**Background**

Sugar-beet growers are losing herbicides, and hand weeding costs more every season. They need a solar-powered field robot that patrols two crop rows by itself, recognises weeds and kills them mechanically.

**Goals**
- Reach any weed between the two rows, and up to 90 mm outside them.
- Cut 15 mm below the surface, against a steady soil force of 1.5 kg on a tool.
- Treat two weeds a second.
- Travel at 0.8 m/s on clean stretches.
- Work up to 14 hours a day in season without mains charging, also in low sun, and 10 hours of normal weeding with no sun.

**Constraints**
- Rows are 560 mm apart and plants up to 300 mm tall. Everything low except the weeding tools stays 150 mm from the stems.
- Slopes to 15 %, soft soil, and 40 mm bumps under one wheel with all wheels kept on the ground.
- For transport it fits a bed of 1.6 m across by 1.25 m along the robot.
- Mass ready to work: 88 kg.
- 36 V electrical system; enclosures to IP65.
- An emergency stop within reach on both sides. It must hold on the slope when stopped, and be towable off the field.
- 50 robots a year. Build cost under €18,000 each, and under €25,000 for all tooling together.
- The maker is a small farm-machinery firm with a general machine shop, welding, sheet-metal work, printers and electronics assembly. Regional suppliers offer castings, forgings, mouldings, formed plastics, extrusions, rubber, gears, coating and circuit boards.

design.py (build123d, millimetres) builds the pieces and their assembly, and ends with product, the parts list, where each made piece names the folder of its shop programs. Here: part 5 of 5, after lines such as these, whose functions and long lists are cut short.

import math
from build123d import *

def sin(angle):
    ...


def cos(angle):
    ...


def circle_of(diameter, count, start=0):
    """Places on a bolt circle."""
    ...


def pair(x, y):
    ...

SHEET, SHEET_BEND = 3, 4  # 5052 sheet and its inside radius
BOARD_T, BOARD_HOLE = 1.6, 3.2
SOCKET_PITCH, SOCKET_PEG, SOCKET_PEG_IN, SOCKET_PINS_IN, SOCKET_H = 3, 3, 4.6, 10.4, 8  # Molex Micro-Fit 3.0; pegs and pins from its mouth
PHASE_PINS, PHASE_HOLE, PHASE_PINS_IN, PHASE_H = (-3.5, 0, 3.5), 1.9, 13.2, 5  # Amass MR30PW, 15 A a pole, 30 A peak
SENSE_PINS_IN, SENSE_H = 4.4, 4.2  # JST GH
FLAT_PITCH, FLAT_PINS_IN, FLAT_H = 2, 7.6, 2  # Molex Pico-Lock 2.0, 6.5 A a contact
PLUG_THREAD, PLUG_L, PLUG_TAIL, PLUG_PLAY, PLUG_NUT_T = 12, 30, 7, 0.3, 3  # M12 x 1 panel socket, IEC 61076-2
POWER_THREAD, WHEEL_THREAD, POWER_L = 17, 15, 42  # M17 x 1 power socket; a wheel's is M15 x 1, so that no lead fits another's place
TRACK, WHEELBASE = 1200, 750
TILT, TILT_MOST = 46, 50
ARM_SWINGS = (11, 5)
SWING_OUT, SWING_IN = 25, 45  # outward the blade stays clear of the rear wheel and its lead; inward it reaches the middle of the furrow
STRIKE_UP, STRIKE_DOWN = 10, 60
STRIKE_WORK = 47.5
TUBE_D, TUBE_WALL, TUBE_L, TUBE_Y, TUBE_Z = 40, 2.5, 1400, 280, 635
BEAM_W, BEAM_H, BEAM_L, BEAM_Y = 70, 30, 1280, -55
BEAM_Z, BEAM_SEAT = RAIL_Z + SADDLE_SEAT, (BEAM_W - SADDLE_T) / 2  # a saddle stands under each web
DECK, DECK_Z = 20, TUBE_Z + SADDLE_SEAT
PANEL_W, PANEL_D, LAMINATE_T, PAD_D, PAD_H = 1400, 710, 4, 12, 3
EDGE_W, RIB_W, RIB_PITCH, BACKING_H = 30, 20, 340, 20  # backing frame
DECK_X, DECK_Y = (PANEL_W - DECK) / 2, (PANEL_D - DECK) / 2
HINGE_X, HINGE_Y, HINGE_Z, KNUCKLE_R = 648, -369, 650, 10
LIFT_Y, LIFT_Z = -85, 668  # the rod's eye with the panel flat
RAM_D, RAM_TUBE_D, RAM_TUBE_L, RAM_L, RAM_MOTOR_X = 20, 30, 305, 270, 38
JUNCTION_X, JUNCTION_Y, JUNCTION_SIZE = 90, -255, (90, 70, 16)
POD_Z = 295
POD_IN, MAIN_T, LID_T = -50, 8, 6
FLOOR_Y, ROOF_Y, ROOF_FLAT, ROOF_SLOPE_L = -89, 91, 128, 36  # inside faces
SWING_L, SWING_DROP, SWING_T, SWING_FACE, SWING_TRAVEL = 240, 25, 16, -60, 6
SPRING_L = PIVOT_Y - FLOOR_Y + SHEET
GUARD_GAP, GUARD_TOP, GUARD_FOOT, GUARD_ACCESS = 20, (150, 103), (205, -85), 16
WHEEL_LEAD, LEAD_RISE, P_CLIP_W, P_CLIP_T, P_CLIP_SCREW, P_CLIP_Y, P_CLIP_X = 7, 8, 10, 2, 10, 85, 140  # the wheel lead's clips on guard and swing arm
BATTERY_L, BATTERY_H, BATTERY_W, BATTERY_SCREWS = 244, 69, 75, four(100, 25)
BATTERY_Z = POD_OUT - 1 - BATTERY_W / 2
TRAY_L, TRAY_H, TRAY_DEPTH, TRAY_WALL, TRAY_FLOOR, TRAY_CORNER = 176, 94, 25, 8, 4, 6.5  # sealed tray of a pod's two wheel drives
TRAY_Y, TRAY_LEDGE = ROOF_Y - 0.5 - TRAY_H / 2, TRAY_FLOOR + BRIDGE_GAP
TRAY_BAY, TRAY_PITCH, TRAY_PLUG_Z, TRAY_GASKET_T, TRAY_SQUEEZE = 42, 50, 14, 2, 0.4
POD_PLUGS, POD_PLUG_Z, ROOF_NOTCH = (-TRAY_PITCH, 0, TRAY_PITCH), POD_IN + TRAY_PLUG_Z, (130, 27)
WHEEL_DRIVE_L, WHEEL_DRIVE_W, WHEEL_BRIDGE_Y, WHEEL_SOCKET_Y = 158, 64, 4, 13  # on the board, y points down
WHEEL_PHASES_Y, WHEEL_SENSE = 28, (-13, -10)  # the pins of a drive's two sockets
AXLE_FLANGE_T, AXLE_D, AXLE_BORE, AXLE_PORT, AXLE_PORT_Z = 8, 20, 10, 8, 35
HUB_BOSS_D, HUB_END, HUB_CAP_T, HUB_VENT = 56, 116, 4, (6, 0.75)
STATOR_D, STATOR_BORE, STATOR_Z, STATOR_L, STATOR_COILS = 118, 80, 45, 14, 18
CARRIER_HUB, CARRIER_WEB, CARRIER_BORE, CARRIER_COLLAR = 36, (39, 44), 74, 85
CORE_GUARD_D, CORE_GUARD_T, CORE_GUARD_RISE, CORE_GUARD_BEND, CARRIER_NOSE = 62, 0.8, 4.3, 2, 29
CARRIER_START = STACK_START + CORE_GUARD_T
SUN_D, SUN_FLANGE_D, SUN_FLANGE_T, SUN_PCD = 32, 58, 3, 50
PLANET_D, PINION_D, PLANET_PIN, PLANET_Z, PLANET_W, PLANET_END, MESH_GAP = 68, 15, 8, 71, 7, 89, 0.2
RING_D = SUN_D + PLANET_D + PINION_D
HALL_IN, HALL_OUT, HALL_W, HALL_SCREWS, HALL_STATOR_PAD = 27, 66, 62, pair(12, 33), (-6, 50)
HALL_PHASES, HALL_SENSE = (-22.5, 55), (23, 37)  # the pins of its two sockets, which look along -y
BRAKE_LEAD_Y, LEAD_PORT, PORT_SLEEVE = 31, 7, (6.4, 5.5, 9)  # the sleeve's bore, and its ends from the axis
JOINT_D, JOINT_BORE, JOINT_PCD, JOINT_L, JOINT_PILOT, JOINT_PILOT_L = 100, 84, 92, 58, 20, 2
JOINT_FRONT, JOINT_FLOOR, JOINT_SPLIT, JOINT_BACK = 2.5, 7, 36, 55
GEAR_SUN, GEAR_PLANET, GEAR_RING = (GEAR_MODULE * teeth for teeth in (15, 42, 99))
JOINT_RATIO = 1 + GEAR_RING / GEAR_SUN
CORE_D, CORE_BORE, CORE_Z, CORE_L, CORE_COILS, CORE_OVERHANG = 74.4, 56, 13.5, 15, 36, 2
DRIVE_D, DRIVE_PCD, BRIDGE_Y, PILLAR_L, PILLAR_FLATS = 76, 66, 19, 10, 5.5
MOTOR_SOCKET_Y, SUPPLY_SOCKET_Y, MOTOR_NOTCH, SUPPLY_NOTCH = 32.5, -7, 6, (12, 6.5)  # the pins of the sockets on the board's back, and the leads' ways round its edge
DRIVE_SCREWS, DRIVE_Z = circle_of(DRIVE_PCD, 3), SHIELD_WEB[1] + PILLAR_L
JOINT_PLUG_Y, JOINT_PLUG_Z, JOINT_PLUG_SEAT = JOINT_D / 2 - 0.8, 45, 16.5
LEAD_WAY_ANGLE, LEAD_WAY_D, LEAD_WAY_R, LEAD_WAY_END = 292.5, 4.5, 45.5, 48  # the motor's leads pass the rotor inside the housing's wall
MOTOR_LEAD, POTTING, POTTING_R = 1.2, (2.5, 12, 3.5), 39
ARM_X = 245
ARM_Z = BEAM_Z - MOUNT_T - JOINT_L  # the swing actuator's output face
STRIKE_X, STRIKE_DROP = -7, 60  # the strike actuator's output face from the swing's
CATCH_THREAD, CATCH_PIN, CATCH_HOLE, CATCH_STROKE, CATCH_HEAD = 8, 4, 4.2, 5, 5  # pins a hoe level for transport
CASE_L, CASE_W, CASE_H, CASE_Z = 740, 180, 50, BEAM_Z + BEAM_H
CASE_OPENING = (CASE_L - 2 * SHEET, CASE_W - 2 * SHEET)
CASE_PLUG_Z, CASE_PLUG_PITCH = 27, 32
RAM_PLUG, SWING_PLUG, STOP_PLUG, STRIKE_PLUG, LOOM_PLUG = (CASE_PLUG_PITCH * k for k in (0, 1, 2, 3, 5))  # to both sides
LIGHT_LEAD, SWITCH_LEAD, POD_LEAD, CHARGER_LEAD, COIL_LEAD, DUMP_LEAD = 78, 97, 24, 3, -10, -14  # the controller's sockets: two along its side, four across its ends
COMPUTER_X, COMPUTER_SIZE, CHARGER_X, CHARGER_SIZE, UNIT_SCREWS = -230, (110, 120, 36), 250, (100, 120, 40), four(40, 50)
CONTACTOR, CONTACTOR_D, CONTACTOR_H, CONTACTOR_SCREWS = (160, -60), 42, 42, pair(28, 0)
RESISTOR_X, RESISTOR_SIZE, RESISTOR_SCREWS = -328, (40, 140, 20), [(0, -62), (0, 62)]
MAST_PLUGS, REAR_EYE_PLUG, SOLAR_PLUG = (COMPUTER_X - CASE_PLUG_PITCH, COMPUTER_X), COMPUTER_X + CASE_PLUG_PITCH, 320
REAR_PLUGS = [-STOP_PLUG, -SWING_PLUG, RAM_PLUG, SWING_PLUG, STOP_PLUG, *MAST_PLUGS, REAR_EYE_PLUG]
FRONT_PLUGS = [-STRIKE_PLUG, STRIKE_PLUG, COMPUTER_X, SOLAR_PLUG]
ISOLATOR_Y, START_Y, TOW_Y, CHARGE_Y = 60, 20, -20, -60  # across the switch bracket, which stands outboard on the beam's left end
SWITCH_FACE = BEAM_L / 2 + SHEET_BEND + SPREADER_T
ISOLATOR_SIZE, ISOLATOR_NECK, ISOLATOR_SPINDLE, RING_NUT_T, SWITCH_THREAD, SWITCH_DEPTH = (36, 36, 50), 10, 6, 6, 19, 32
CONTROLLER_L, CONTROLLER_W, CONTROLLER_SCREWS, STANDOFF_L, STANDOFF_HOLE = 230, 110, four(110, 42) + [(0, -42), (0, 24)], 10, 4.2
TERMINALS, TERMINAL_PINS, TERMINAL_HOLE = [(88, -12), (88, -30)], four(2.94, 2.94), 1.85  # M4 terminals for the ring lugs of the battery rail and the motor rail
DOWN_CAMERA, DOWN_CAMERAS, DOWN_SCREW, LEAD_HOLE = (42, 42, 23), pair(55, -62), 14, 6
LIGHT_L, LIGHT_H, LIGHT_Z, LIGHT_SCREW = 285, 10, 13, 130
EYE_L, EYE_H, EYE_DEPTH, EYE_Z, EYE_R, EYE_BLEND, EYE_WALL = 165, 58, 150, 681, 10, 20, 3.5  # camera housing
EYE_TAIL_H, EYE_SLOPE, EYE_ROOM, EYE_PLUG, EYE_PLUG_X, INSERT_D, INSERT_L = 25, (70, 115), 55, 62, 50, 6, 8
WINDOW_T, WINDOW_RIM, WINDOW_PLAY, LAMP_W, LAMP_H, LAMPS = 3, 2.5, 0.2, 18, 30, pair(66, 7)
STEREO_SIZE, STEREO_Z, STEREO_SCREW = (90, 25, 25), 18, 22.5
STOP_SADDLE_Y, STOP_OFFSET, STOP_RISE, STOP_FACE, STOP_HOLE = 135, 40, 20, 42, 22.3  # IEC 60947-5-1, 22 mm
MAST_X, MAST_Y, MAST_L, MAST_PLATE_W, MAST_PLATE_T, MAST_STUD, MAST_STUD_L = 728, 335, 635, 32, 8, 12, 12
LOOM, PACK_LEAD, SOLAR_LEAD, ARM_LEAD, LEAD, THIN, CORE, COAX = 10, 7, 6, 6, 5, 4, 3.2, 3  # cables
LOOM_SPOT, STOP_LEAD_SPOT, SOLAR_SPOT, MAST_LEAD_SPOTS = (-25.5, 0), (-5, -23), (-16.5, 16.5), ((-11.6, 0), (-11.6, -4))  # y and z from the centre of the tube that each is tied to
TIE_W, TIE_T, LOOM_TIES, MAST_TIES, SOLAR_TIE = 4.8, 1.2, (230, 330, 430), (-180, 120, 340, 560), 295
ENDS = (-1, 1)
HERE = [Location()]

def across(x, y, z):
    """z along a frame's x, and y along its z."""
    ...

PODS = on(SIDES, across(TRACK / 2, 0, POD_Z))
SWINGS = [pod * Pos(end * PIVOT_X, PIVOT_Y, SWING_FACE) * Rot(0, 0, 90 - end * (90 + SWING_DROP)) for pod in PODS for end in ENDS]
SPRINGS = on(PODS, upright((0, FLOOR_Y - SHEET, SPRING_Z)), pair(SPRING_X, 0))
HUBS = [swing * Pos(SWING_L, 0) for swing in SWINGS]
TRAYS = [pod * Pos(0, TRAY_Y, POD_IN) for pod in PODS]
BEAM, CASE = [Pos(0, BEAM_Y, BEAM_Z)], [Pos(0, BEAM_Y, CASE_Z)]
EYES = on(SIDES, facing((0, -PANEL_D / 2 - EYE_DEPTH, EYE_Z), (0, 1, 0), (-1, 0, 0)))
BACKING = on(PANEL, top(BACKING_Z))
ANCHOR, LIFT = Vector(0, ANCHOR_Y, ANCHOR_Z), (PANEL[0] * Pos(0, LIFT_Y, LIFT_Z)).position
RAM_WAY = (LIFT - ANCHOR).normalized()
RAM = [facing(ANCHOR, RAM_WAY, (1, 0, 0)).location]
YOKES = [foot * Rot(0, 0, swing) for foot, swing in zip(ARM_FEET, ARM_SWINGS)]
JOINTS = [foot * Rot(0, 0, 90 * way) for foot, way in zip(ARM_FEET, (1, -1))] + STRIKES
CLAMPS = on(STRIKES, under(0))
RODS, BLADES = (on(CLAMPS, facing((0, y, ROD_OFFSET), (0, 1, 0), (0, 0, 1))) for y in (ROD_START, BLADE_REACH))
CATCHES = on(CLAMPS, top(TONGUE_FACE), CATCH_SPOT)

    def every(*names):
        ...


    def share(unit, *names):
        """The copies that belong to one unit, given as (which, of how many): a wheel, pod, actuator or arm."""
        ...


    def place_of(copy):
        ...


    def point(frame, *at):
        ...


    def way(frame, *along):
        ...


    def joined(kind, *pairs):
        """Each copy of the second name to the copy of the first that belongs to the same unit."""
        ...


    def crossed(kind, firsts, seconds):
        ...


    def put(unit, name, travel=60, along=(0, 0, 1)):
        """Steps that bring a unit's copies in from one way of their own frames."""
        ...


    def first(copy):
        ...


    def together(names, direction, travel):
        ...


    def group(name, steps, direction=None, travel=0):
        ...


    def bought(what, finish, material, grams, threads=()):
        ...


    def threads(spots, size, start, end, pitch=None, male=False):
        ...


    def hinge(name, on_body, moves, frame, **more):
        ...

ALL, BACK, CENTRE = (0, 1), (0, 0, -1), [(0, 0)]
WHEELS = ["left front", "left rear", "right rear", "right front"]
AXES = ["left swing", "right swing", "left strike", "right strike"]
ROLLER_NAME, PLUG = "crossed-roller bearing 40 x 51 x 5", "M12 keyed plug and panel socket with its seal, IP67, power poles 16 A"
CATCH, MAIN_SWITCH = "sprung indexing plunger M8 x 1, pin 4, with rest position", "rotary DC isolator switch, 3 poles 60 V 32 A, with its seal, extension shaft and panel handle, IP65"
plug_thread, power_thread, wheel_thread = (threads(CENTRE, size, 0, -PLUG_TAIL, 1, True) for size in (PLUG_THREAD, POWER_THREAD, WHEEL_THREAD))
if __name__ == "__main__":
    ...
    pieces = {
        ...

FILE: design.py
        "Braking resistor": bought("aluminium-cased braking resistor 2.7 ohm 100 W", "aluminium", "aluminium 6063-T6", 200, threads(RESISTOR_SCREWS, 4, 0, 8)),
        "Down camera": bought("depth camera 42 x 42 x 23, 5 V, IP65", "aluminium", "aluminium 6063-T6", 60, threads(pair(DOWN_SCREW, 0), 3, 0, 6)),
        "Stereo camera": bought("stereo depth camera 90 x 25 x 25, 5 V", "aluminium", "aluminium 6063-T6", 75, threads(pair(STEREO_SCREW, 0), 4, 0, 8)),
        "Light bar": bought("LED light bar 12 V 3 W, IP67", "aluminium", "aluminium 6063-T6", 55, threads(pair(LIGHT_SCREW, 0), 3, 0, 6)),
        "Lamp": bought("oval LED lamp 18 x 30, 12 V 0.5 W", "#e8e8dc plastic", "PC", 8),
        "Reflector": bought("self-adhesive amber reflector", "#e0a010 plastic", "acrylic", 7),
        "Stop button": bought("emergency stop button 22 mm, two channels, IP67", "#d03018 plastic", "PA6-GF30", 55, threads(CENTRE, 22, 0, -12, 1, True)),
        **{name: bought("ring nut M22 x 1", "black plastic", "PA6-GF30", 3, threads(CENTRE, 22, 0, RING_NUT_T, 1)) for name in ("Button nut", "Isolator nut", "Handle nut")},
        "Isolator": bought(MAIN_SWITCH, "black plastic", "PA6-GF30 V0", 95, threads(CENTRE, 22, 0, ISOLATOR_NECK, 1, True)),
        "Isolator shaft": bought(MAIN_SWITCH, "stainless steel", "stainless steel 304", 79),
        "Isolator handle": bought(MAIN_SWITCH, "black plastic", "PA6-GF30", 13, threads(CENTRE, 22, 0, -ISOLATOR_NECK, 1, True)),
        **{name: bought(f"{what} 19 mm, 48 V 2 A, with potted lead, IP67 all round", "stainless steel", "stainless steel 304", 25, threads(CENTRE, SWITCH_THREAD, 0, -12, 1, True))
           for name, what in (("Start button", "push button"), ("Tow switch", "two-pole key switch run-off-tow"))},
        "Mast": bought("glass-fibre combined antenna, 900 MHz and active GNSS L1/L2, two coaxial leads", "black plastic", "PA6-GF30", 170, threads(CENTRE, MAST_STUD, 0, -MAST_STUD_L, 1, True)),
        # Power, hybrid, signal, Ethernet and coaxial sockets have each their own coding, and are drawn alike
        **{name: bought(PLUG, "black plastic", "PA6-GF30", 22, plug_thread) for name in ("Case plug", "Camera plug", "Joint plug")},
        **{name: bought("M17 keyed hybrid plug and panel socket with its seal, touch-proof, IP67, 3 poles 25 A and 4 poles 3 A", "black plastic", "PA6-GF30", 45, power_thread) for name in ("Pod plug", "Loom plug")},
        "Pack plug": bought("M17 power plug and panel socket with its seal, own keying, touch-proof, IP67, 2 poles 25 A", "black plastic", "PA6-GF30", 45, power_thread),
        "Wheel plug": bought("M15 keyed hybrid plug and panel socket with its seal, IP67, 3 poles 14 A and 7 poles 3 A", "black plastic", "PA6-GF30", 35, wheel_thread),
        "Charging socket": bought("M12 keyed panel socket 16 A with its cap and potted lead, IP67 all round", "black plastic", "PA6-GF30", 14, plug_thread),
        "Vent": bought("membrane vent M12 x 1 with its seal, IP67", "black plastic", "PA6-GF30", 3, plug_thread),
        **{name: bought("membrane vent M6 x 0.75 with its seal, IP67", "black plastic", "PA6-GF30", 1, threads(CENTRE, HUB_VENT[0], 0, -HUB_CAP_T, HUB_VENT[1], True)) for name in ("Hub vent", "Joint vent")},
        **{name: bought(f"lock nut M{size} x 1", "nickel", "brass C360", round(size / 6), threads(CENTRE, size, 0, PLUG_NUT_T, 1))
           for size, names in ((PLUG_THREAD, ("Case nut", "Charging nut", "Camera nut", "Mast nut")), (POWER_THREAD, ("Loom nut",)), (SWITCH_THREAD, ("Switch nut",))) for name in names},
    }

    # ------------------------------------------------------------ Bodies, joints and drives
    HOUSING = ("Joint housing", "Joint seal", "Roller outer ring", "Joint ring", "Gear dowel", "Gear washer", "Gear screw", "Joint stator", "Cup bearing outer ring", "End shield", "Lead bush", "Lead potting",
               "Joint vent", "Joint pillar", "Joint pad", "Joint drive board", "Joint bridge", "Board screw", "Joint plug", "Joint back", "Back O-ring", "Tie screw", "Buffer", "Buffer pin")
    OUTPUT = ("Roller inner ring", "Output flange", "Output dowel", "Joint carrier", "Carrier screw", "Pilot bearing outer ring")
    bodies = {
        "frame": [],
        "panel": every("Hinge leaf", "Leaf bolt", "Backing front", "Backing rear", "Backing side", "Backing rib", "Backing spine", "Solar laminate", "Panel screw", "Junction box", "Lift lug") + ["Tilt pin-2", "Tilt clip-2"],
        "ram case": every("Ram case"),
        "ram rod": every("Ram rod"),
    }
    flat = (Vector(0, LIFT_Y, LIFT_Z) - ANCHOR).length - (LIFT - ANCHOR).length
    steep = (Vector(0, LIFT_Y - HINGE_Y, LIFT_Z - HINGE_Z).rotate(Axis.X, TILT_MOST) + Vector(0, HINGE_Y, HINGE_Z) - ANCHOR).length - (LIFT - ANCHOR).length
    joints = [
        hinge("tilt", "frame", "panel", across(0, HINGE_Y, HINGE_Z).location, range=[-TILT, TILT_MOST - TILT]),
        hinge("ram swivel", "frame", "ram case", across(*ANCHOR).location),
        {"name": "ram", "type": "slide", "on": "ram case", "moves": "ram rod", "at": point(RAM[0], 0, 0, RAM_TUBE_L), "axis": list(RAM_WAY), "range": [round(flat, 2), round(steep, 2)]},
    ]
    drives = [{"joint": "ram", "by": ["Ram case-1", "Ram rod-1"], "rated": 1000, "peak": 1500, "speed": 12, "brake": True}]
    couples, springs, stops = [], [], []
    for k, name in enumerate(WHEELS):
        unit, arm, wheel, rotor = (k, 4), f"{name} arm", f"{name} wheel", f"{name} rotor"
        bodies[arm] = share(unit, "Swing arm", "Pivot shaft", "Pivot screw", "Pivot dowel", "Spring lever", "Lever screw", "Arm clip", "Arm clip screw", "Axle", "Axle screw", "Axle dowel", "Axle seal",
                            "Large bearing inner ring", "Small bearing inner ring", "Bell bearing inner ring", "Key",
                            "Core guard", "Stator carrier", "Port sleeve", "Hub stator", "Hall board", "Hall screw", "Brake body", "Brake screw", "Hub carrier", "Tab washer", "Axle nut")
        bodies[wheel] = share(unit, "Tyre", "Rim barrel", "Rim ring", "Inner cover", "Outer cover", "Cover screw", "Hub vent", "Hub seal", "Large bearing outer ring", "Hub circlip", "Small bearing outer ring",
                              "Hub ring", "Ring washer", "Ring screw", "Inner O-ring", "Outer O-ring", "Inner rim screw", "Outer rim screw")
        bodies[rotor] = share(unit, "Rotor bell", "Hub back iron", "Hub magnets", "Bell bearing outer ring", "Brake disc", "Hub sun", "Sun screw")
        joints += [hinge(f"{name} suspension", "frame", arm, SWINGS[k], range=[-SWING_TRAVEL, SWING_TRAVEL]), hinge(wheel, arm, wheel, HUBS[k]), hinge(rotor, arm, rotor, HUBS[k])]
        for n, planet in enumerate(share(unit, "Hub planet"), 1):
            bodies[f"{name} planet {n}"] = [planet]
            joints.append(hinge(f"{name} planet {n}", arm, f"{name} planet {n}", place_of(planet)))
            couples.append({"follows": f"{name} planet {n}", "drive": wheel, "ratio": RING_D / PINION_D, "between": [planet, f"Hub ring-{k + 1}"], "unit": True})
        couples.append({"follows": rotor, "drive": f"{name} planet 1", "ratio": -PLANET_D / SUN_D, "between": [f"Hub sun-{k + 1}", share(unit, "Hub planet")[0]], "unit": True})
        drives.append({"joint": wheel, "by": share(unit, "Hub stator", "Hub magnets"), "rated": 20, "peak": 40, "speed": 310, "brake": True})
        springs.append({"copy": f"Spring-{k + 1}", "from": ["frame", point(SPRINGS[k], 0, 0, 0)], "to": [arm, point(SPRINGS[k], 0, 0, SPRING_L)]})
        stops += [{"joint": f"{name} suspension", "at": end * SWING_TRAVEL, "between": share(unit, "Swing arm", "Bump stop")} for end in ENDS]
    for k, name in enumerate(("left", "right")):
        unit, yoke, output, hoe, catch = (k, 2), f"{name} yoke", f"{name} output", f"{name} hoe", f"{name} catch"
        swing = [end - ARM_SWINGS[k] for end in ((-SWING_OUT, SWING_IN), (-SWING_IN, SWING_OUT))[k]]
        bodies[yoke] = share((k, 4), *OUTPUT) + share((k + 2, 4), *HOUSING) + share(unit, "Yoke top", "Yoke top screw", "Yoke side", "Yoke side screw", "Strike screw")
        bodies[output] = share((k + 2, 4), *OUTPUT) + share(unit, "Clutch hub", "Rod hub screw", "Clutch dowel", "Pressure plate", "Clutch spring", "Clutch screw")
        bodies[hoe] = share(unit, "Rod clamp", "Inner lining", "Outer lining", "Rod pinch screw", "Rod key screw", "Catch body", "Hoe rod", "Blade holder", "Blade dowel", "Blade", "Blade screw")
        bodies[catch] = share(unit, "Catch pin")
        joints += [hinge(f"{name} swing", "frame", yoke, YOKES[k], range=swing), hinge(f"{name} strike", yoke, output, CLAMPS[k], range=[-STRIKE_UP, STRIKE_DOWN]),
                   hinge(f"{name} clutch", output, hoe, CLAMPS[k], range=[-STRIKE_UP, STRIKE_DOWN], holds_by=share(unit, "Pressure plate", "Outer lining")),
                   {"name": catch, "type": "slide", "on": hoe, "moves": catch, "at": point(CATCHES[k], 0, 0, 0), "axis": way(CATCHES[k], *BACK), "range": [0, CATCH_STROKE], "holds_by": share(unit, "Catch body", "Catch pin")}]
        stops += [{"joint": f"{name} swing", "at": at, "between": [f"Yoke top-{k + 1}", buffer]} for at, buffer in zip(swing, share((k, 4), "Buffer"))]
        stops += [{"joint": f"{name} {joint}", "at": at, "between": [f"Rod clamp-{k + 1}", buffer]} for joint in ("strike", "clutch") for at, buffer in zip((STRIKE_DOWN, -STRIKE_UP), share((k + 2, 4), "Buffer"))]
    for k, name in enumerate(AXES):
        unit, rotor, frame = (k, 4), f"{name} rotor", (YOKES + CLAMPS)[k]
        bodies[rotor] = share(unit, "Rotor cup", "Joint back iron", "Joint magnets", "Joint sun", "Sun pin", "Cup bearing inner ring", "Pilot bearing inner ring", "Circlip", "Encoder magnet")
        joints.append(hinge(rotor, ("frame", "frame", "left yoke", "right yoke")[k], rotor, frame))
        for n, planet in enumerate(share(unit, "Joint planet"), 1):
            bodies[f"{name} planet {n}"] = [planet]
            joints.append(hinge(f"{name} planet {n}", ("left yoke", "right yoke", "left output", "right output")[k], f"{name} planet {n}", place_of(planet), axis=way(frame, 0, 0, 1)))
            couples.append({"follows": f"{name} planet {n}", "drive": name, "ratio": -GEAR_RING / GEAR_PLANET, "between": [planet, f"Joint carrier-{k + 1}"], "unit": True})
        couples.append({"follows": rotor, "drive": name, "ratio": JOINT_RATIO, "between": share(unit, "Joint sun", "Joint carrier"), "unit": True})
        drives.append({"joint": name, "by": share(unit, "Joint stator", "Joint magnets"), "rated": 10, "peak": 30, "speed": (300, 400)[k // 2], "brake": False})  # without power its shorted phases let a hoe sink slowly

    joins = [
        # TIG welds
        *crossed("weld", every("Deck side"), every("Deck front", "Deck rear")), ["Deck side-1", "Mast plate-1", "weld"], ["Deck front-1", "Camera shelf-1", "weld"], ["Deck rear-1", "Camera shelf-2", "weld"],
        *crossed("weld", every("Backing front", "Backing rear"), every("Backing side", "Backing rib", "Backing spine")), *joined("weld", ("Backing spine", "Lift lug")),
        *crossed("weld", ["Cross tube-2"], every("Anchor lug")),
        *joined("weld", ("Main plate", "Pod wall"), ("Main plate", "Pod roof"), ("Hoe rod", "Blade holder")),
        *crossed("weld", every("Case", "Case rim"), every("Switch end", "Case end")), ["Case-1", "Case rim-1", "weld"],  # tight all round
        *joined("clamp", ("Corner node", "Post"), ("Rail clamp", "Post"), ("Cross tube", "Deck saddle"), ("Lower rail", "Beam saddle"), ("Lower rail", "Stop saddle"), ("Rod clamp", "Hoe rod")),
        *crossed("clamp", ["Cross tube-1"], ["Corner node-1", "Corner node-4"]), *crossed("clamp", ["Cross tube-2"], ["Corner node-2", "Corner node-3"]),
        *crossed("press", ["Cross tube-1"], ["Tube plug-1", "Tube plug-4"]), *crossed("press", ["Cross tube-2"], ["Tube plug-2", "Tube plug-3"]),
        *joined("press", ("Main plate", "Main bush"), ("Pod lid", "Lid bush"), ("Inner cover", "Hub seal"), ("Inner cover", "Large bearing outer ring"), ("Outer cover", "Small bearing outer ring"),
                ("Rotor bell", "Bell bearing outer ring"), ("Rim barrel", "Tyre"), ("Joint housing", "Joint seal"), ("Rotor cup", "Cup bearing inner ring"), ("Pivot shaft", "Pivot dowel"), ("Output flange", "Output dowel"),
                ("Joint ring", "Gear dowel"), ("Joint housing", "Buffer pin"), ("Clutch hub", "Clutch dowel"), ("Axle", "Axle seal"), ("Axle", "Port sleeve"), ("End shield", "Lead bush"), ("Pod lid", "Cover grommet")),
        *joined("press", ("Case", "Clinch nut"), ("Case", "Standoff"), ("Camera housing", "Housing insert")),  # clinched into the sheet, and the inserts melted in
        *joined("snap", ("Hinge pin", "Hinge clip"), ("Tilt pin", "Tilt clip"), ("Rotor cup", "Circlip"), ("Inner cover", "Hub circlip"), ("Cover stud", "Cover grommet")),
        # Retaining compound
        *joined("glue", ("Stator carrier", "Hub stator"), ("Rotor bell", "Hub back iron"), ("Hub back iron", "Hub magnets"), ("Joint ring", "Joint stator"), ("Rotor cup", "Joint back iron"),
                ("Joint back iron", "Joint magnets"), ("Rotor cup", "Encoder magnet"), ("Rotor cup", "Joint sun"), ("End shield", "Cup bearing outer ring"), ("Blade holder", "Blade dowel")),
        *joined("glue", ("Joint housing", "End shield"), ("Output flange", "Carrier screw"), ("Case", "Down camera"), ("Case", "Light bar")),  # sealant under screwed faces, which part again
        *joined("glue", ("Rod clamp", "Inner lining"), ("Rod clamp", "Outer lining")),  # epoxy
        *joined("solder", ("Wheel drive board", "Wheel bridge"), ("Joint drive board", "Joint bridge")),
        # Elastic adhesive or tape
        *joined("glue", ("White cover", "Cover stud"), ("Solar laminate", "Junction box"), ("Deck side", "Reflector"), ("Case lid", "Case gasket"), ("Camera housing", "Camera window"),
                ("Camera window", "Lamp"), ("Drive tray", "Tray pad"), ("End shield", "Joint pad"), ("Joint housing", "Lead potting"), ("Buffer pin", "Buffer")),
        *[[socket, filler, "glue"] for k, name in enumerate(("Left filler", "Right filler")) for socket, filler in zip(every("Post socket")[k::2], every(name))],
        *crossed("glue", ["Solar laminate-1"], every("Backing front", "Backing rear", "Backing side", "Backing rib", "Backing spine")),
        *crossed("glue", ["Deck side-2"], share((0, 2), "Rest pad")), *crossed("glue", ["Deck side-1"], share((1, 2), "Rest pad")),
        *crossed("tie", ["Cross tube-2"], every("Loom tie")), ["Cross tube-1", "Solar tie-1", "tie"], *joined("tie", ("Deck rear", "Mast tie")),
    ]

    # ------------------------------------------------------------ Order of assembly
    UPWARD, DOWNWARD, LEFT, RIGHT = [0, 0, 1], [0, 0, -1], [1, 0, 0], [-1, 0, 0]

    def bearing(unit, name, direction, travel, which=0):
        return together([share(unit, f"{name} {race} ring")[which] for race in ("inner", "outer")], direction, travel)

    def wheel_steps(k):
        unit, out, inward, name = (k, 4), way(HUBS[k], 0, 0, 1), way(HUBS[k], 0, 0, -1), WHEELS[k]
        keys = share(unit, "Key")
        return [
            *first(f"Axle-{k + 1}"), *put(unit, "Port sleeve", 30),
            *group(f"{name} inner cover", [*first(f"Inner cover-{k + 1}"), *put(unit, "Hub seal", 20, BACK), *bearing(unit, "Large bearing", out, 20), *put(unit, "Hub circlip", 15), *put(unit, "Inner O-ring", 20)], out, 115),
            *put(unit, "Core guard", 90), *together(keys[:1], way(HUBS[k], 0, -1, 0), 120),
            # The wheel lead is threaded now and plugged into the Hall board; it is drawn back as the carrier goes home, and its seal then grips it
            *group(f"{name} stator", [*first(f"Stator carrier-{k + 1}"), *put(unit, "Hub stator", 30), *together(share(unit, "Brake body", "Brake disc"), out, 30), *put(unit, "Brake screw", 25),
                                      *put(unit, "Hall board", 20, BACK), *put(unit, "Hall screw", 20)], out, 90), *put(unit, "Axle seal", 15, BACK),
            *group(f"{name} rotor", [*first(f"Rotor bell-{k + 1}"), *put(unit, "Hub back iron", 30, BACK), *put(unit, "Hub magnets", 30, BACK), *bearing(unit, "Bell bearing", out, 20),
                                     *bearing(unit, "Bell bearing", out, 20, 1), *put(unit, "Hub sun", 20), *put(unit, "Sun screw", 25)], out, 70),
            *together(keys[1:], way(HUBS[k], 0, -1, 0), 120), *together(share(unit, "Hub carrier", "Hub planet"), out, 50), *put(unit, "Tab washer", 25), *put(unit, "Axle nut", 20),
            *put(unit, "Rim barrel", 100), *put(unit, "Inner rim screw", 45),
            *group(f"{name} outer cover", [*first(f"Outer cover-{k + 1}"), *bearing(unit, "Small bearing", inward, 30), *together([f"Hub ring-{k + 1}"], inward, 20), *put(unit, "Ring washer", 20),
                                           *put(unit, "Ring screw", 35), *put(unit, "Outer O-ring", 30, BACK), *put(unit, "Hub vent", 10)], out, 50),
            *put(unit, "Cover screw", 35), *together([f"Tyre-{k + 1}"], out, 120), *put(unit, "Rim ring", 30), *put(unit, "Outer rim screw", 40),
        ]

    def side_steps(p):
        unit, out, inward, name = (p, 2), way(PODS[p], 0, 0, 1), way(PODS[p], 0, 0, -1), ("left", "right")[p]
        corners = (2 * p, 2 * p + 1)
        board = [*first(f"Wheel drive board-{p + 1}"), *put(unit, "Wheel bridge", 10)]
        tray = [*first(f"Drive tray-{p + 1}"), *put(unit, "Tray pad", 30), *group(f"{name} drive board", board, out, 30), *put(unit, "Tray board screw", 30)]
        steps = [*first(f"Main plate-{p + 1}"), *put(unit, "Pod wall", 20), *put(unit, "Pod roof", 120), *put(unit, "Main bush", 120, BACK), *put(unit, "Post socket", 120),
                 *together(share(unit, "Spring seat"), out, 120), *put(unit, "Plate screw", 25), *group(f"{name} tray", tray, out, 120), *put(unit, "Tray screw", 25)]
        steps += [*together(share(unit, "Pod plug", "Wheel plug"), UPWARD, 20), {"put": share(unit, "Pack plug"), "path": [[0, 0, -PLUG_TAIL - 1], [120 * v for v in out]]},
                  *put(unit, "Tray gasket", 120), *put(unit, "Tray lid", 120), *put(unit, "Tray lid screw", 120)]
        for k in corners:
            steps += group(f"{WHEELS[k]} arm", [*first(f"Swing arm-{k + 1}"), *put((k, 4), "Pivot shaft", 20), *put((k, 4), "Pivot dowel", 140), *put((k, 4), "Pivot screw", 30)], inward, 140)
            steps += together([f"Spring lever-{k + 1}"], out, 120) + put((k, 4), "Lever screw", 120)
        steps += [*put(unit, "Guard spacer", 30, BACK), *put(unit, "Bump stop", 30, BACK), *put(unit, "Guard", 20, BACK), *put(unit, "Guard bolt", 50), *put(unit, "Guard nut", 120)]
        steps += [*put(unit, "Spring", 90, BACK), *put(unit, "Spring cap", 30), *put(unit, "Spring cap screw", 40)]
        steps += [*together([f"Battery-{p + 1}"], out, 100), *put(unit, "Battery screw", 50),  # its lead reaches the tray's lower socket in the open
                  *group(f"{name} lid", [*first(f"Pod lid-{p + 1}"), *put(unit, "Lid bush", 20, BACK), *put(unit, "Cover grommet", 15)], out, 20), *put(unit, "Lid screw", 25)]
        for k in corners:
            steps += put((k, 4), "Axle dowel", 150) + group(f"{WHEELS[k]} wheel", wheel_steps(k), out, 140) + put((k, 4), "Axle screw", 30)
        near, far = corners
        along = way(PODS[p], 1, 0, 0)
        saddles = share(unit, "Beam saddle", "Stop saddle")[::1 - 2 * p]
        return [
            *steps, *[step for piece in ("Guard clip", "Guard clip screw", "Arm clip", "Arm clip screw") for step in put(unit, piece, 25)],
            *put(unit, "Left filler", 80), *put(unit, "Right filler", 80), *put((near, 4), "Post", 150), *put((near, 4), "Rail clamp", 170), *together([f"Lower rail-{p + 1}"], along, 80),
            *[step for saddle in saddles for step in together([saddle], along, 320)], *together([f"Rail clamp-{far + 1}"], along, 80), *put((far, 4), "Post", 300),
            *put(unit, "Post bolt", 130), *put(unit, "Rail bolt", 100), *put(unit, "Rail nut", 70), *put(unit, "Clamp ear screw", 90), *put(unit, "Corner node", 80), *put(unit, "Node ear screw", 90),
        ]

    def actuator_steps(k):
        unit, back, front = (k, 4), way(JOINTS[k], 0, 0, 1), way(JOINTS[k], 0, 0, -1)
        gear = [*first(f"Joint ring-{k + 1}"), *put(unit, "Gear dowel", 10, BACK), *bearing(unit, "Roller", front, 15),
                *together(share(unit, "Joint carrier", "Joint planet", "Pilot bearing inner ring", "Pilot bearing outer ring"), back, 25),
                *group(f"{AXES[k]} flange", [*first(f"Output flange-{k + 1}"), *put(unit, "Output dowel", 25, BACK)], front, 20), *put(unit, "Carrier screw", 25), *put(unit, "Joint stator", 25)]
        rotor = [*first(f"Rotor cup-{k + 1}"), *put(unit, "Joint sun", 35, BACK), *put(unit, "Sun pin", 50), *put(unit, "Joint back iron", 25, BACK), *put(unit, "Joint magnets", 20, BACK), *put(unit, "Encoder magnet", 10)]
        shield = [*first(f"End shield-{k + 1}"), *put(unit, "Lead bush", 10, BACK), *bearing(unit, "Cup bearing", front, 10), *group(f"{AXES[k]} rotor", rotor, front, 20), *put(unit, "Circlip", 20),
                  *put(unit, "Joint plug", 15), *put(unit, "Joint vent", 15)]
        board = [*first(f"Joint drive board-{k + 1}"), *put(unit, "Joint bridge", 10)]
        return [
            *first(f"Joint housing-{k + 1}"), *put(unit, "Buffer pin", 20), *put(unit, "Joint seal", 10, BACK), *group(f"{AXES[k]} gear", gear, back, 45), *put(unit, "Gear washer", 15), *put(unit, "Gear screw", 15),
            # The motor's leads are drawn through the housing's wall and potted before the rotor goes in
            {"put": share(unit, "Lead potting"), "in_place": "poured"}, *group(f"{AXES[k]} shield", shield, back, 30),
            *put(unit, "Joint pillar", 25), *put(unit, "Joint pad", 20), *group(f"{AXES[k]} board", board, back, 15), *put(unit, "Board screw", 25),
            *group(f"{AXES[k]} back", [*first(f"Joint back-{k + 1}"), *put(unit, "Back O-ring", 10, BACK)], back, 10), *put(unit, "Tie screw", 35), *put(unit, "Buffer", 10),
        ]

    def arm_steps(k):
        unit, name = (k, 2), ("left", "right")[k]
        out, clamp = way(CLAMPS[k], 0, 0, 1), [*first(f"Rod clamp-{k + 1}"), *put(unit, "Inner lining", 15), *put(unit, "Outer lining", 15)]
        strike = [*actuator_steps(k + 2), *put(unit, "Yoke side", 10), *put(unit, "Strike screw", 45),
                  *group(f"{name} clutch hub", [*first(f"Clutch hub-{k + 1}"), *put(unit, "Clutch dowel", 15)], out, 15), *put(unit, "Rod hub screw", 35), *group(f"{name} clamp", clamp, out, 25),
                  # The clutch's screw is turned in until the hoe slips at its set torque, and locked
                  *put(unit, "Pressure plate", 15), *put(unit, "Clutch spring", 15), *put(unit, "Clutch screw", 30), *together(share(unit, "Catch body", "Catch pin"), out, 30)]
        return [
            *actuator_steps(k), *put(unit, "Arm mount", 10), *put(unit, "Swing screw", 45), *put(unit, "Yoke top", 10, BACK), *put(unit, "Yoke top screw", 20),
            *group(f"{name} strike", strike, way(YOKES[k], 1, 0, 0), 140), *put(unit, "Yoke side screw", 30),
        ]

    def hoe_steps(k):
        unit = (k, 2)
        return [*first(f"Hoe rod-{k + 1}"), *put(unit, "Blade holder", 25), *put(unit, "Blade dowel", 10), *put(unit, "Blade", 10), *put(unit, "Blade screw", 15)]

    def camera_steps(k):
        unit = (k, 2)
        return [*first(f"Camera housing-{k + 1}"), *put(unit, "Housing insert", 15), *put(unit, "Camera plug", 15),
                {"put": share(unit, "Camera nut"), "path": [[0, 0, PLUG_TAIL], [80 * v for v in way(EYES[k], 0, 0, -1)]]}, *together([f"Stereo camera-{k + 1}"], way(EYES[k], 0, 0, -1), 40),
                *put(unit, "Stereo washer", 50), *put(unit, "Stereo screw", 50),
                *group(f"window {k + 1}", [*first(f"Camera window-{k + 1}"), *put(unit, "Lamp", 10)], way(EYES[k], 0, 0, -1), 25)]

    case_steps = [*first("Case-1"), *put(ALL, "Switch end", 10), *put(ALL, "Case end", 10), *put(ALL, "Case rim", 10), *put(ALL, "Clinch nut"), *put(ALL, "Standoff", 15, BACK),
                  *[step for name in ("Case plug", "Loom plug", "Vent") for step in put(ALL, name, 35)],
                  *put(ALL, "Case nut", 20), *put(ALL, "Loom nut", 20), *put(ALL, "Isolator", 25, BACK), *put(ALL, "Isolator nut", 20),
                  *put(ALL, "Light bar", 40), *put(ALL, "Light screw", 20), *put(ALL, "Down camera", 10), *put(ALL, "Down screw"),
                  *put(ALL, "Vision computer"), *put(ALL, "Solar charger"), *put(ALL, "Contactor"), *put(ALL, "Braking resistor"), *put(ALL, "Unit washer", 40), *put(ALL, "Unit screw", 40),
                  *put(ALL, "Controller board"), *put(ALL, "Controller screw"),
                  *group("case lid", [*first("Case lid-1"), *put(ALL, "Case gasket", 25, BACK)], UPWARD, 30), *put(ALL, "Case lid screw", 20)]
    deck_steps = [*first("Deck side-1"), *put(ALL, "Deck front", 25), *put(ALL, "Deck rear", 25), *together(["Deck side-2"], UPWARD, 25), *put(ALL, "Mast plate", 10, BACK), *put(ALL, "Camera shelf", 20),
                  *together(every("Hinge fork"), DOWNWARD, 20), *put(ALL, "Fork screw", 45), *put(ALL, "Rest pad", 10, BACK), *put(ALL, "Reflector", 60),
                  *[step for k in range(2) for step in group(f"camera {k + 1}", camera_steps(k), UPWARD, 60)], *put(ALL, "Housing bolt", 40)]
    panel_steps = [*first("Backing front-1"), *put(ALL, "Backing side", 25), *put(ALL, "Backing rib", 25), *put(ALL, "Backing spine", 25), *put(ALL, "Backing rear", 25), *put(ALL, "Lift lug", 40, (0, -1, 0)), *put(ALL, "Hinge leaf", 20, (-1, 0, 0)),
                   *put(ALL, "Leaf bolt", 70), *put(ALL, "Solar laminate", 10), *put(ALL, "Panel screw", 20), *put(ALL, "Junction box")]
    order = [
        *group("rear tube", [*first("Cross tube-2"), *together(every("Anchor lug"), list((ANCHOR - Vector(0, TUBE_Y, TUBE_Z)).normalized()), 30)]),
        *group("left side", side_steps(0), LEFT, 200), *together(["Cross tube-1"], LEFT, 1400), *group("right side", side_steps(1), RIGHT, 200), *put(ALL, "Node top screw", 70),
        *together(every("Deck saddle")[1::2], LEFT, 30), *together(every("Deck saddle")[::2], RIGHT, 30), *put(ALL, "Tube plug", 20),
        *group("beam", [*first("Arm beam-1"), *[step for k in range(2) for step in group(f"arm {k + 1}", arm_steps(k), DOWNWARD, 20)], *put(ALL, "Mount screw", 45),
                        *group("case", case_steps, UPWARD, 60), *put(ALL, "Case screw", 45)], UPWARD, 400),
        *together(["Beam spreader-1"], RIGHT, 90), *put(ALL, "Isolator shaft", 30),
        *group("switch bracket", [*first("Switch bracket-1"), *put(ALL, "Isolator handle", 15), *put(ALL, "Handle nut", 15)], LEFT, 90), *put(ALL, "Beam screw", 150),
        *[step for name in ("Start button", "Tow switch", "Charging socket", "Switch nut", "Charging nut") for step in put(ALL, name, 40)],
        *[step for k in range(2) for step in group(f"hoe {k + 1}", hoe_steps(k), way(RODS[k], 0, 0, 1), 60)], *put(ALL, "Rod key screw", 60), *put(ALL, "Rod pinch screw", 60),
        *[step for k, name in enumerate(("Left", "Right")) for step in put(ALL, f"{name} stop bracket", 150)], *put(ALL, "Bracket screw", 150), *put(ALL, "Stop button", 60), *put(ALL, "Button nut", 45),
        *group("deck", deck_steps, UPWARD, 30), *put(ALL, "Deck screw", 60), *put(ALL, "Mast", 20), *put(ALL, "Mast nut", 20),
        *together(["Ram case-1", "Ram rod-1"], list(RAM_WAY), 400), *put((0, 2), "Tilt pin", 45), *put((0, 2), "Tilt clip", 20, (-1, 0, 0)),
        *group("panel", panel_steps, UPWARD, 80), *put(ALL, "Hinge pin", 70), *put(ALL, "Hinge clip", 20, (-1, 0, 0)), *put((1, 2), "Tilt pin", 45), *put((1, 2), "Tilt clip", 20, (-1, 0, 0)),
        {"put": every("Loom tie", "Solar tie", "Mast tie"), "in_place": "tied"},
        *[step for p in range(2) for step in group(f"cover {p + 1}", [*first(f"White cover-{p + 1}"), *put((p, 2), "Cover stud", 130, BACK)], way(PODS[p], 0, 0, 1), 250)],
    ]

    # ------------------------------------------------------------ Cables
    # Solar rail   24 V  8.5 A  laminate > junction box > solar lead > isolator > solar charger
    # Battery rail 36 V  40 A   both packs (30 to 42 V, a 20 A fuse each) > pod looms > isolator > controller board, which solar charger and charging socket also feed
    # Motor rail   36 V  40 A   battery rail > contactor > fuses on the controller board > pod looms, arm leads and the tilt bridge; each drive clamps it with a suppressor diode.
    #   A chopper that lives on the rail itself puts the braking resistor across it from 45 V down to 43.7 V, whatever contactor, isolator and processor do.
    # 12 V rail    12 V  3 A    converter on the controller board > vision computer, contactor coil, light bars; the computer feeds cameras and lamps
    # Pod loom 3 x 2.5 + 4 x 0.5 mm2; pack lead 2 x 2.5; wheel lead 3 x 1 + 7 x 0.14; arm lead 2 x 1 + 3 x 0.14; rails in the box 6.
    # Hub motors: one board with two drives in each pod's tray (5 A, 10 A peak in the phases; 20 A fuse for each pod); phases, brake and Hall sensors share the wheel lead.
    #   The phases have plugs of their own on both boards, for 15 A. A drive's fourth half bridge lifts its brake.
    #   With the key at tow, the stop relay feeds the tow relay in place of contactor and PERMIT, and that lifts all four brakes from the battery rail: a stop button, the key's off or overspeed drops them.
    #   If the packs are flat, 36 V at the charging socket do it.
    # Arm actuators: a drive board each behind the rotor (3.5 A, 10 A peak; 10 A fuse); motor rail, PERMIT and CAN share the arm lead.
    #   Its 14-bit encoder reads the rotor; at the start, and after a clutch has slipped, each axis finds its zero against a buffer. Without PERMIT a relay shorts the phases.
    # Tilt actuator: bridge on the controller board (limited to 2.9 A), which measures its current and backs the panel off an obstacle; motor, end switches and potentiometer share the ram lead.
    # Stop buttons: both channels of both buttons, the key and a watchdog lie in series with a relay that holds itself. It feeds the contactor's coil and PERMIT, and only the start button pulls it in again.
    #   Without PERMIT every bridge is held in reset, whatever its processor or the motor rail does, so the brakes fall in; the computer stays on.
    # Stereo cameras, down cameras and the mast's two antennas reach the vision computer, and that the controller by CAN. There is no fan.
    # Weeding takes about 85 W on average, so the packs' 1 kWh last 12 hours without sun.
    def laid(body, frame, radius, *corners):
        """A run of straights and bends that is fast to one body."""
        corners, stations = [Vector(*corner) for corner in corners], []
        ways = [(b - a).normalized() for a, b in zip(corners, corners[1:])]
        for corner, before, after in zip(corners[1:], ways, ways[1:]):
            half = before.get_angle(after) / 2
            reach, bulge = radius * sin(half) / cos(half), radius * sin(half / 2) / cos(half / 2) / cos(half) / 2
            stations += [(corner - before * reach, before), (corner + (after - before) * bulge, before + after), (corner + after * reach, after)]
        stations = [(corners[0], ways[0]), *stations, (corners[-1], ways[-1])]
        apart = [station for station, ahead in zip(stations, stations[1:]) if (ahead[0] - station[0]).length > 0.5] + stations[-1:]
        return [[body, point(frame, *at), way(frame, *along)] for at, along in apart]

    def cable(d, *runs, finish="black rubber"):
        return {"d": d, "finish": finish, "through": [station for run in runs for station in run]}

    def fixed(d, frame, *corners, body="frame", radius=None):
        return cable(d, laid(body, frame, radius or 3.6 * d, *corners))

    WORLD = HERE[0]
    plug_z, rear_tip, front_tip = CASE_Z + CASE_PLUG_Z, BEAM_Y + CASE_W / 2 + PLUG_L, BEAM_Y - CASE_W / 2 - PLUG_L
    pod_tip, tray_tail, tray_socket = TRAY_Y + TRAY_H / 2 + POWER_L, TRAY_H / 2 - PLUG_TAIL, TRAY_LEDGE + BOARD_T + SOCKET_H / 2
    tray_board, sense_mouth = TRAY_LEDGE + BOARD_T, SENSE_PINS_IN - WHEEL_SENSE[1]
    below_tube, eye_tip, eye_y = TUBE_Z - TUBE_D / 2 - 14, EYE_Z - EYE_H / 2 - PLUG_L, PANEL_D / 2 + EYE_DEPTH - EYE_PLUG
    stop_tied, cables = (TUBE_Y + STOP_LEAD_SPOT[0], TUBE_Z + STOP_LEAD_SPOT[1]), []

    for p, side in enumerate((1, -1)):
        plug_x, tied, yoke = side * (TRACK / 2 + POD_PLUG_Z), TUBE_Y + LOOM_SPOT[0], f"{('left', 'right')[p]} yoke"
        stop_y, stop_z, swing_z = STOP_SADDLE_Y + STOP_OFFSET, BEAM_Z + STOP_RISE, ARM_Z + JOINT_PLUG_Z
        strike_tip, strike_x, pack_tip = -JOINT_PLUG_Y - PLUG_L, STRIKE_X + JOINT_PLUG_Z, TRAY_Y - TRAY_H / 2 - POWER_L
        cables += [
            # Pod loom: along the rear cross tube, and in a drip loop down to the pod
            cable(LOOM, laid("frame", WORLD, 40, (side * LOOM_PLUG, rear_tip - PLUG_L + POWER_L, plug_z), (side * LOOM_PLUG, 130, plug_z), (side * LOOM_PLUG, tied, TUBE_Z), (side * 460, tied, TUBE_Z),
                             (side * 500, 130, 520), (side * 500, 40, 500), (plug_x, 0, 480), (plug_x, 0, POD_Z + pod_tip))),
            # Stop lead
            fixed(THIN, WORLD, (side * STOP_PLUG, rear_tip, plug_z), (side * STOP_PLUG, 150, plug_z), (side * STOP_PLUG, *stop_tied), (side * 520, *stop_tied), (side * 540, stop_y, stop_z),
                  (side * TRACK / 2, stop_y, stop_z), radius=25),
            # Arm leads: the swing's is fixed, the strike's hangs in a loop that is long enough for the whole swing
            fixed(ARM_LEAD, WORLD, (side * SWING_PLUG, rear_tip, plug_z), (side * SWING_PLUG, rear_tip + 30, plug_z), (side * SWING_PLUG, rear_tip + 30, swing_z), (side * 110, BEAM_Y, swing_z),
                  (side * (ARM_X + strike_tip), BEAM_Y, swing_z), radius=28),
            cable(ARM_LEAD, laid("frame", WORLD, 30, (side * STRIKE_PLUG, front_tip, plug_z), (side * STRIKE_PLUG, front_tip - 55, plug_z), (side * STRIKE_PLUG + 10, front_tip - 85, plug_z - 70)),
                  laid(yoke, YOKES[p], 30, (strike_x, strike_tip - 50, 10 - STRIKE_DROP), (strike_x, strike_tip - 25, -STRIKE_DROP), (strike_x, strike_tip, -STRIKE_DROP))),
            # In the pod: the pack's lead, its two cores across the tray to the loom's socket, and each upper socket's tail to the board
            fixed(PACK_LEAD, PODS[p], (0, pack_tip, POD_PLUG_Z), (0, pack_tip - 28, POD_PLUG_Z), (0, pack_tip - 28, BATTERY_Z), (0, ROOF_Y - BATTERY_H, BATTERY_Z)),
            *[fixed(CORE, TRAYS[p], (x, -tray_tail, TRAY_PLUG_Z + 3), (x, 6 - tray_tail, TRAY_PLUG_Z + 3), (x, 18 - tray_tail, TRAY_DEPTH - 3), (x, tray_tail - 18, TRAY_DEPTH - 3),
                    (x, tray_tail - 6, TRAY_PLUG_Z + 3), (x, tray_tail, TRAY_PLUG_Z + 3)) for x, _ in pair(CORE / 2 + 0.2, 0)],
            fixed(WHEEL_LEAD, TRAYS[p], (0, tray_tail, tray_socket), (0, -WHEEL_SOCKET_Y, tray_socket)),
            *[fixed(2, TRAYS[p], (x + pin * 0.6, tray_tail, TRAY_PLUG_Z), (x + pin, PHASE_PINS_IN - WHEEL_PHASES_Y, tray_board + PHASE_H / 2)) for x, _ in pair(TRAY_PITCH, 0) for pin in PHASE_PINS],
            *[fixed(2, TRAYS[p], (x - 4.5, tray_tail, TRAY_PLUG_Z), (x - 4.5, tray_tail - 5, TRAY_PLUG_Z), (x + WHEEL_SENSE[0], sense_mouth + 5, tray_board + SENSE_H / 2),
                    (x + WHEEL_SENSE[0], sense_mouth, tray_board + SENSE_H / 2)) for x, _ in pair(TRAY_PITCH, 0)],
        ]
    for k, name in enumerate(WHEELS):
        pod, end, arm = PODS[k // 2], ENDS[k % 2], f"{name} arm"
        plug_x, outside, clipped, jacket = end * POD_PLUGS[-1], POD_IN - MAIN_T - GUARD_GAP - SHEET - LEAD_RISE, -SWING_T - LEAD_RISE, AXLE_PORT_Z - 20
        flat_z, hall_z = CARRIER_START + CORE_GUARD_RISE + 1.2, CARRIER_WEB[0] - BOARD_T
        phase_ends = [[(HALL_PHASES[0] + pin, 30.5 + pin / 5, flat_z), (HALL_PHASES[0] + pin, HALL_PHASES[1] - PHASE_PINS_IN, hall_z - PHASE_H / 2)] for pin in PHASE_PINS]
        sense_end = [(HALL_SENSE[0], 27, flat_z), (HALL_SENSE[0], HALL_SENSE[1] - SENSE_PINS_IN, hall_z - SENSE_H / 2)]
        cables += [
            # Wheel lead: down the guard, across the pivot, along the swing arm and into the axle, where its jacket ends
            cable(WHEEL_LEAD, laid("frame", pod, 25, (plug_x, pod_tip, POD_PLUG_Z), (plug_x, pod_tip + 26, POD_PLUG_Z), (plug_x, pod_tip + 26, outside), (plug_x, 60, outside), (end * 75, 10, outside)),
                  laid(arm, HUBS[k], 22, (P_CLIP_X - SWING_L - P_CLIP_W, 0, clipped), (-70, 0, clipped), (-40, 0, clipped - 4), (0, 0, clipped - 4), (0, 0, jacket))),
            # Its three phases, and the thin cores as one, through the port and over the fixed guard to the Hall board's sockets
            *[fixed(2, HUBS[k], (x, -z, jacket), (x, -z - 1.5, AXLE_PORT_Z - 10), (x, -z - 1.5, AXLE_PORT_Z + z), (x, AXLE_D / 2, AXLE_PORT_Z + z), (aside, CARRIER_HUB / 2 - 1, flat_z), (aside, turn, flat_z),
                    *ends, body=arm, radius=6)
              for (x, z, aside, turn), ends in zip(((-1.1, -1, -2.9, 22.6), (-1.1, 1, -1, 24), (1.1, 1, 1, 25.4), (1.1, -1, 2.9, 23)), [*phase_ends, sense_end])],
            # Hall board to stator and to brake
            *[fixed(2, HUBS[k], (*pad, CARRIER_WEB[0]), (*pad, STATOR_Z - 4), body=arm) for pad in [(HALL_STATOR_PAD[0], HALL_STATOR_PAD[1] + 4.8 * phase) for phase in (-1, 0, 1)]],
            *[fixed(1.5, HUBS[k], (*pad, CARRIER_WEB[0]), (*pad, CARRIER_WEB[1]), body=arm) for pad in pair(1.8, BRAKE_LEAD_Y)],
        ]
    for joint, body in zip(JOINTS, ("frame", "frame", "left yoke", "right yoke")):
        behind, lead_way = DRIVE_Z + BOARD_T + FLAT_H / 2, Rot(0, 0, LEAD_WAY_ANGLE)
        # Plug to drive board: two cores for each pole, and the thin ones as one
        cables += [fixed(MOTOR_LEAD, joint, (0.7 * x, JOINT_PLUG_Y - PLUG_TAIL, JOINT_PLUG_Z), (0.7 * x, DRIVE_D / 2 + 1, JOINT_PLUG_Z), (0.7 * x, DRIVE_D / 2 - SUPPLY_NOTCH[1] + 1, behind),
                         (0.7 * x, FLAT_PINS_IN - SUPPLY_SOCKET_Y + 6, behind), (x, FLAT_PINS_IN - SUPPLY_SOCKET_Y, behind), body=body) for x in (-7, -5, -3, -1, 5)]
        # Two leads for each phase: under the potting, up the closed way, through the board's notch and round into its socket
        for n in range(6):
            start, aside, row = MOTOR_LEAD * (n - 2.5), MOTOR_LEAD * (n // 2 - 1), MOTOR_LEAD * (0.5 - n % 2)
            floor, duct, over = JOINT_FLOOR + MOTOR_LEAD + 0.05 - row, LEAD_WAY_R - 0.2 + row, behind + 1.4 + row
            coil, slope = (CORE_D / 2 - 1.9, start, CORE_Z - CORE_OVERHANG + 0.4), LEAD_WAY_END + JOINT_BORE / 2 - 2.5 + 1.4 * row
            run = [coil, (coil[0] + coil[2] - floor, start, floor), (duct, aside, floor), (duct, aside, slope - duct), (slope - over, aside, over)]
            pin, loop_y = FLAT_PITCH * (n - 2.5), FLAT_PINS_IN - MOTOR_SOCKET_Y + 12 - 1.3 * n
            run = [(lead_way * Pos(*corner)).position for corner in run]
            cables.append(fixed(MOTOR_LEAD, joint, *run, (run[-1].X, loop_y, over), (pin, loop_y, over), (pin, FLAT_PINS_IN - MOTOR_SOCKET_Y, behind), body=body, radius=3 * MOTOR_LEAD))
    hinge_gap, solar_tied = -TUBE_Y - TUBE_D + 3, (SOLAR_SPOT[0] - TUBE_Y, SOLAR_SPOT[1] + TUBE_Z)
    mast_foot, junction = DECK_Z - MAST_STUD_L, (JUNCTION_X + JUNCTION_SIZE[0] / 2, JUNCTION_Y - 20, BACKING_H - JUNCTION_SIZE[2] / 2)
    cables += [
        # Solar lead: it flexes in a long span beside the hinge line
        cable(SOLAR_LEAD, laid("panel", BACKING[0], 25, junction, (junction[0] + 25, *junction[1:])),
              laid("frame", WORLD, 22, (SOLAR_TIE - 10, *solar_tied), (SOLAR_TIE + 25, *solar_tied), (SOLAR_TIE + 55, hinge_gap, TUBE_Z), (SOLAR_TIE + 55, hinge_gap, plug_z),
                   (SOLAR_PLUG, front_tip - 40, plug_z), (SOLAR_PLUG, front_tip, plug_z))),
        # Ram lead
        cable(LEAD, laid("frame", WORLD, 25, (RAM_PLUG, rear_tip, plug_z), (RAM_PLUG, rear_tip + 30, plug_z), (-22, rear_tip + 55, plug_z + 25)), laid("ram case", RAM[0], 18, (-42, 0, 62), (-42, 0, 39), (-20, 0, 39))),
        # Camera leads
        fixed(LEAD, WORLD, (-EYE_PLUG_X, -eye_y, eye_tip), (-EYE_PLUG_X, -eye_y, below_tube), (-EYE_PLUG_X, hinge_gap, below_tube), (COMPUTER_X, hinge_gap, below_tube), (COMPUTER_X, front_tip - 40, plug_z), (COMPUTER_X, front_tip, plug_z)),
        fixed(LEAD, WORLD, (EYE_PLUG_X, eye_y, eye_tip), (EYE_PLUG_X, eye_y, below_tube), (EYE_PLUG_X, -hinge_gap, below_tube), (REAR_EYE_PLUG, -hinge_gap, below_tube), (REAR_EYE_PLUG, rear_tip + 40, plug_z), (REAR_EYE_PLUG, rear_tip, plug_z)),
    ]
    for x, (y, z), aside in zip(MAST_PLUGS, MAST_LEAD_SPOTS, (COAX / 2, -COAX / 2)):  # radio and satellite antenna
        tied = (DECK_Y + y, DECK_Z + DECK / 2 + z)
        cables.append(fixed(COAX, WORLD, (x, rear_tip, plug_z), (x, rear_tip + 40, plug_z), (x, tied[0], below_tube), (x, *tied), (TRACK / 2 + 30, *tied), (DECK_X - 15, MAST_Y + aside, mast_foot - 22),
                            (MAST_X, MAST_Y + aside, mast_foot - 22), (MAST_X, MAST_Y + aside, mast_foot), radius=15))
    for eye in EYES:
        tail, back = (EYE_PLUG_X, PLUG_TAIL - EYE_H / 2, EYE_PLUG), STEREO_Z + STEREO_SIZE[1] / 2
        cables += [fixed(2.5, eye, tail, (EYE_PLUG_X, -10, EYE_PLUG), (30, -10, back + 12), (30, -10, back)),
                   *[fixed(2, eye, tail, (EYE_PLUG_X, y, EYE_PLUG), (x, y, back + 5), (x, y, 16)) for x, y in LAMPS]]
    tail, edge, socket, box = CASE_W / 2 - PLUG_TAIL, CONTROLLER_W / 2, STANDOFF_L + BOARD_T + SOCKET_H / 2, CASE[0]
    for wall, plugs in ((1, REAR_PLUGS), (-1, FRONT_PLUGS[:-1])):
        for x in plugs:  # to the controller board's sockets, or straight into the computer
            ends = [(x, wall * (tail - 6), CASE_PLUG_Z), (x, wall * (edge + 6), socket), (x, wall * edge, socket)] if abs(x) < LOOM_PLUG else [(x, wall * COMPUTER_SIZE[1] / 2, CASE_PLUG_Z)]
            cables.append(fixed(THIN, box, (x, wall * tail, CASE_PLUG_Z), *ends))
        cables.append(fixed(2.5, box, (LIGHT_LEAD, wall * CASE_W / 2, LIGHT_Z), (LIGHT_LEAD, wall * (tail - 5), LIGHT_Z), (LIGHT_LEAD, wall * (edge + 8), socket), (LIGHT_LEAD, wall * edge, socket)))
    computer_face, charger_front, charger_back = COMPUTER_X + COMPUTER_SIZE[0] / 2, CHARGER_X - CHARGER_SIZE[0] / 2, CHARGER_X + CHARGER_SIZE[0] / 2
    board_end, isolator_back, end_tail, end_tip, lug, overhead = CONTROLLER_L / 2, CASE_OPENING[0] / 2 - ISOLATOR_SIZE[2], CASE_L / 2 - PLUG_TAIL, CASE_L / 2 + PLUG_L, socket + SOCKET_H, CASE_H - 3
    past_computer = -COMPUTER_SIZE[1] / 2 - 6
    contactor_side = [(CONTACTOR[0] + x, CONTACTOR[1] + y) for x, y in circle_of(CONTACTOR_D, 8, 90)[:2]]
    for side, lane, z in ((1, ISOLATOR_Y + 9, CASE_PLUG_Z + 3), (-1, ISOLATOR_Y + 9, CASE_H - 9)):  # a loom's socket to the board, and its pack's core to the isolator
        cables += [fixed(WHEEL_LEAD, box, (side * LOOM_PLUG, tail, CASE_PLUG_Z - 2), (side * LOOM_PLUG, POD_LEAD, socket + 1), (side * board_end, POD_LEAD, socket + 1)),
                   fixed(CORE, box, (side * LOOM_PLUG, tail, CASE_PLUG_Z + 3), (side * LOOM_PLUG, lane, CASE_PLUG_Z + 3), (side * LOOM_PLUG + 40, lane, z), (isolator_back, lane, z))]
    cables += [
        # Isolator to the battery rail, and that through the contactor to the motor rail
        fixed(LEAD, box, (isolator_back, ISOLATOR_Y + 4, CASE_H - 14), (board_end + 20, ISOLATOR_Y + 4, CASE_H - 14), (board_end + 20, TERMINALS[0][1], lug + LEAD), (*TERMINALS[0], lug + LEAD)),
        fixed(LEAD, box, (*TERMINALS[0], lug), (CONTACTOR[0], TERMINALS[0][1], lug), (*contactor_side[0], lug)),
        fixed(LEAD, box, (*TERMINALS[1], lug), (board_end + 5, TERMINALS[1][1], lug), (*contactor_side[1], lug)),
        fixed(COAX, box, (board_end, COIL_LEAD, socket), (CONTACTOR[0], COIL_LEAD, socket), (*contactor_side[0], socket)),
        # Solar socket to isolator, isolator to charger, charger and charging socket to the board
        fixed(LEAD, box, (SOLAR_PLUG, -tail, CASE_PLUG_Z), (SOLAR_PLUG, 15 - tail, CASE_PLUG_Z), (SOLAR_PLUG + 5, 45 - tail, 14), (SOLAR_PLUG + 5, ISOLATOR_Y - ISOLATOR_SIZE[0] / 2, 14)),
        fixed(LEAD, box, (isolator_back, ISOLATOR_Y - 10, CASE_PLUG_Z), (charger_back, ISOLATOR_Y - 10, CASE_PLUG_Z)),
        fixed(LEAD, box, (board_end, CHARGER_LEAD, socket), (charger_front, CHARGER_LEAD, socket)),
        fixed(LEAD, box, (end_tail, CHARGE_Y, CASE_PLUG_Z), (end_tail - 25, CHARGE_Y, CASE_PLUG_Z), (charger_back + 10, CHARGE_Y, overhead), (charger_back - 20, CHARGE_Y, overhead),
              (charger_front - 5, CHARGER_LEAD, overhead), (board_end + 25, CHARGER_LEAD, socket + 3), (board_end, CHARGER_LEAD, socket + 3)),
        fixed(LEAD, box, (SWITCH_FACE - PLUG_TAIL, CHARGE_Y, CASE_PLUG_Z), (end_tip, CHARGE_Y, CASE_PLUG_Z)),
        # Start button and tow key share a plug
        *[fixed(COAX, box, (SWITCH_FACE - SWITCH_DEPTH, y, CASE_PLUG_Z), (SWITCH_FACE - SWITCH_DEPTH - 30, y, CASE_PLUG_Z), (end_tip + 30, aside, CASE_PLUG_Z), (end_tip, aside, CASE_PLUG_Z))
          for y, aside in ((START_Y, COAX / 2), (TOW_Y, -COAX / 2))],
        fixed(COAX, box, (end_tail, 0, CASE_PLUG_Z), (charger_back + 12, 0, CASE_PLUG_Z), (charger_back + 12, 0, overhead), (SWITCH_LEAD, tail - 6, overhead), (SWITCH_LEAD, tail - 6, socket),
              (SWITCH_LEAD, edge, socket), radius=10),
        # Braking resistor
        fixed(LEAD, box, (-board_end, DUMP_LEAD, socket), (-board_end - 20, DUMP_LEAD, socket), (computer_face + 20, past_computer, socket), (RESISTOR_X + RESISTOR_SIZE[0] / 2, past_computer, socket)),
        # Computer and down cameras
        fixed(THIN, box, (-board_end, 0, socket), (computer_face, 0, socket)),
        *[fixed(2, box, (x, y, 0), (x, y, 8.5), (x - 25, y - gap, 8.5), (computer_face + 45, y - gap, 8.5), (computer_face + 15, 20 - gap + y, 8.5), (computer_face, 20 - gap + y, 8.5)) for (x, y), gap in zip(DOWN_CAMERAS, (0, 7))],
    ]
    product = {
        "name": "Solar weeding field robot",
        "yearly": 50,
        "pieces": pieces,
        "bodies": bodies,
        "joins": joins,
        "joints": joints,
        "stops": stops,
        "loops": [{"between": ["ram rod", "panel"], "at": list(LIFT), "axis": [1, 0, 0]}],
        "couples": couples,
        "springs": springs,
        "drives": drives,
        "tools": [{"on": f"Blade-{k + 1}", "at": point(BLADES[k], 0, 0, 0), "payload_kg": 1.5} for k in range(2)],
        "rolls": {"along": [0, -1, 0], "wheels": [[f"{name} wheel", f"Tyre-{k + 1}"] for k, name in enumerate(WHEELS)]},
        "digs": every("Blade", "Blade holder", "Blade screw", "Hoe rod"),
        "cables": cables,
        "order": order,
        "show": [
            {"move": {"roll": 300, "ram": round(flat / 2), "left swing": 20, "right swing": 15}, "seconds": 1.5},
            {"move": {"roll": 400, "left strike": STRIKE_WORK}, "seconds": 0.6},
            {"move": {"roll": 520, "left strike": 10, "right strike": STRIKE_WORK}, "seconds": 0.7},
            {"move": {"roll": 700, "ram": round(flat + 1), "left swing": -30, "right swing": -30, "right strike": 10}, "seconds": 1.2},
            {"move": {"roll": 800, "left strike": STRIKE_WORK, "right strike": STRIKE_WORK}, "seconds": 0.6},
            {"move": {"roll": 1000, "ram": 0, "left swing": 0, "right swing": 0, "left strike": 0, "right strike": 0}, "seconds": 1.6},
        ],
        "spec": {
            "grams": 88000,
            "volts": 36,
            "ip": 65,
        },
    }
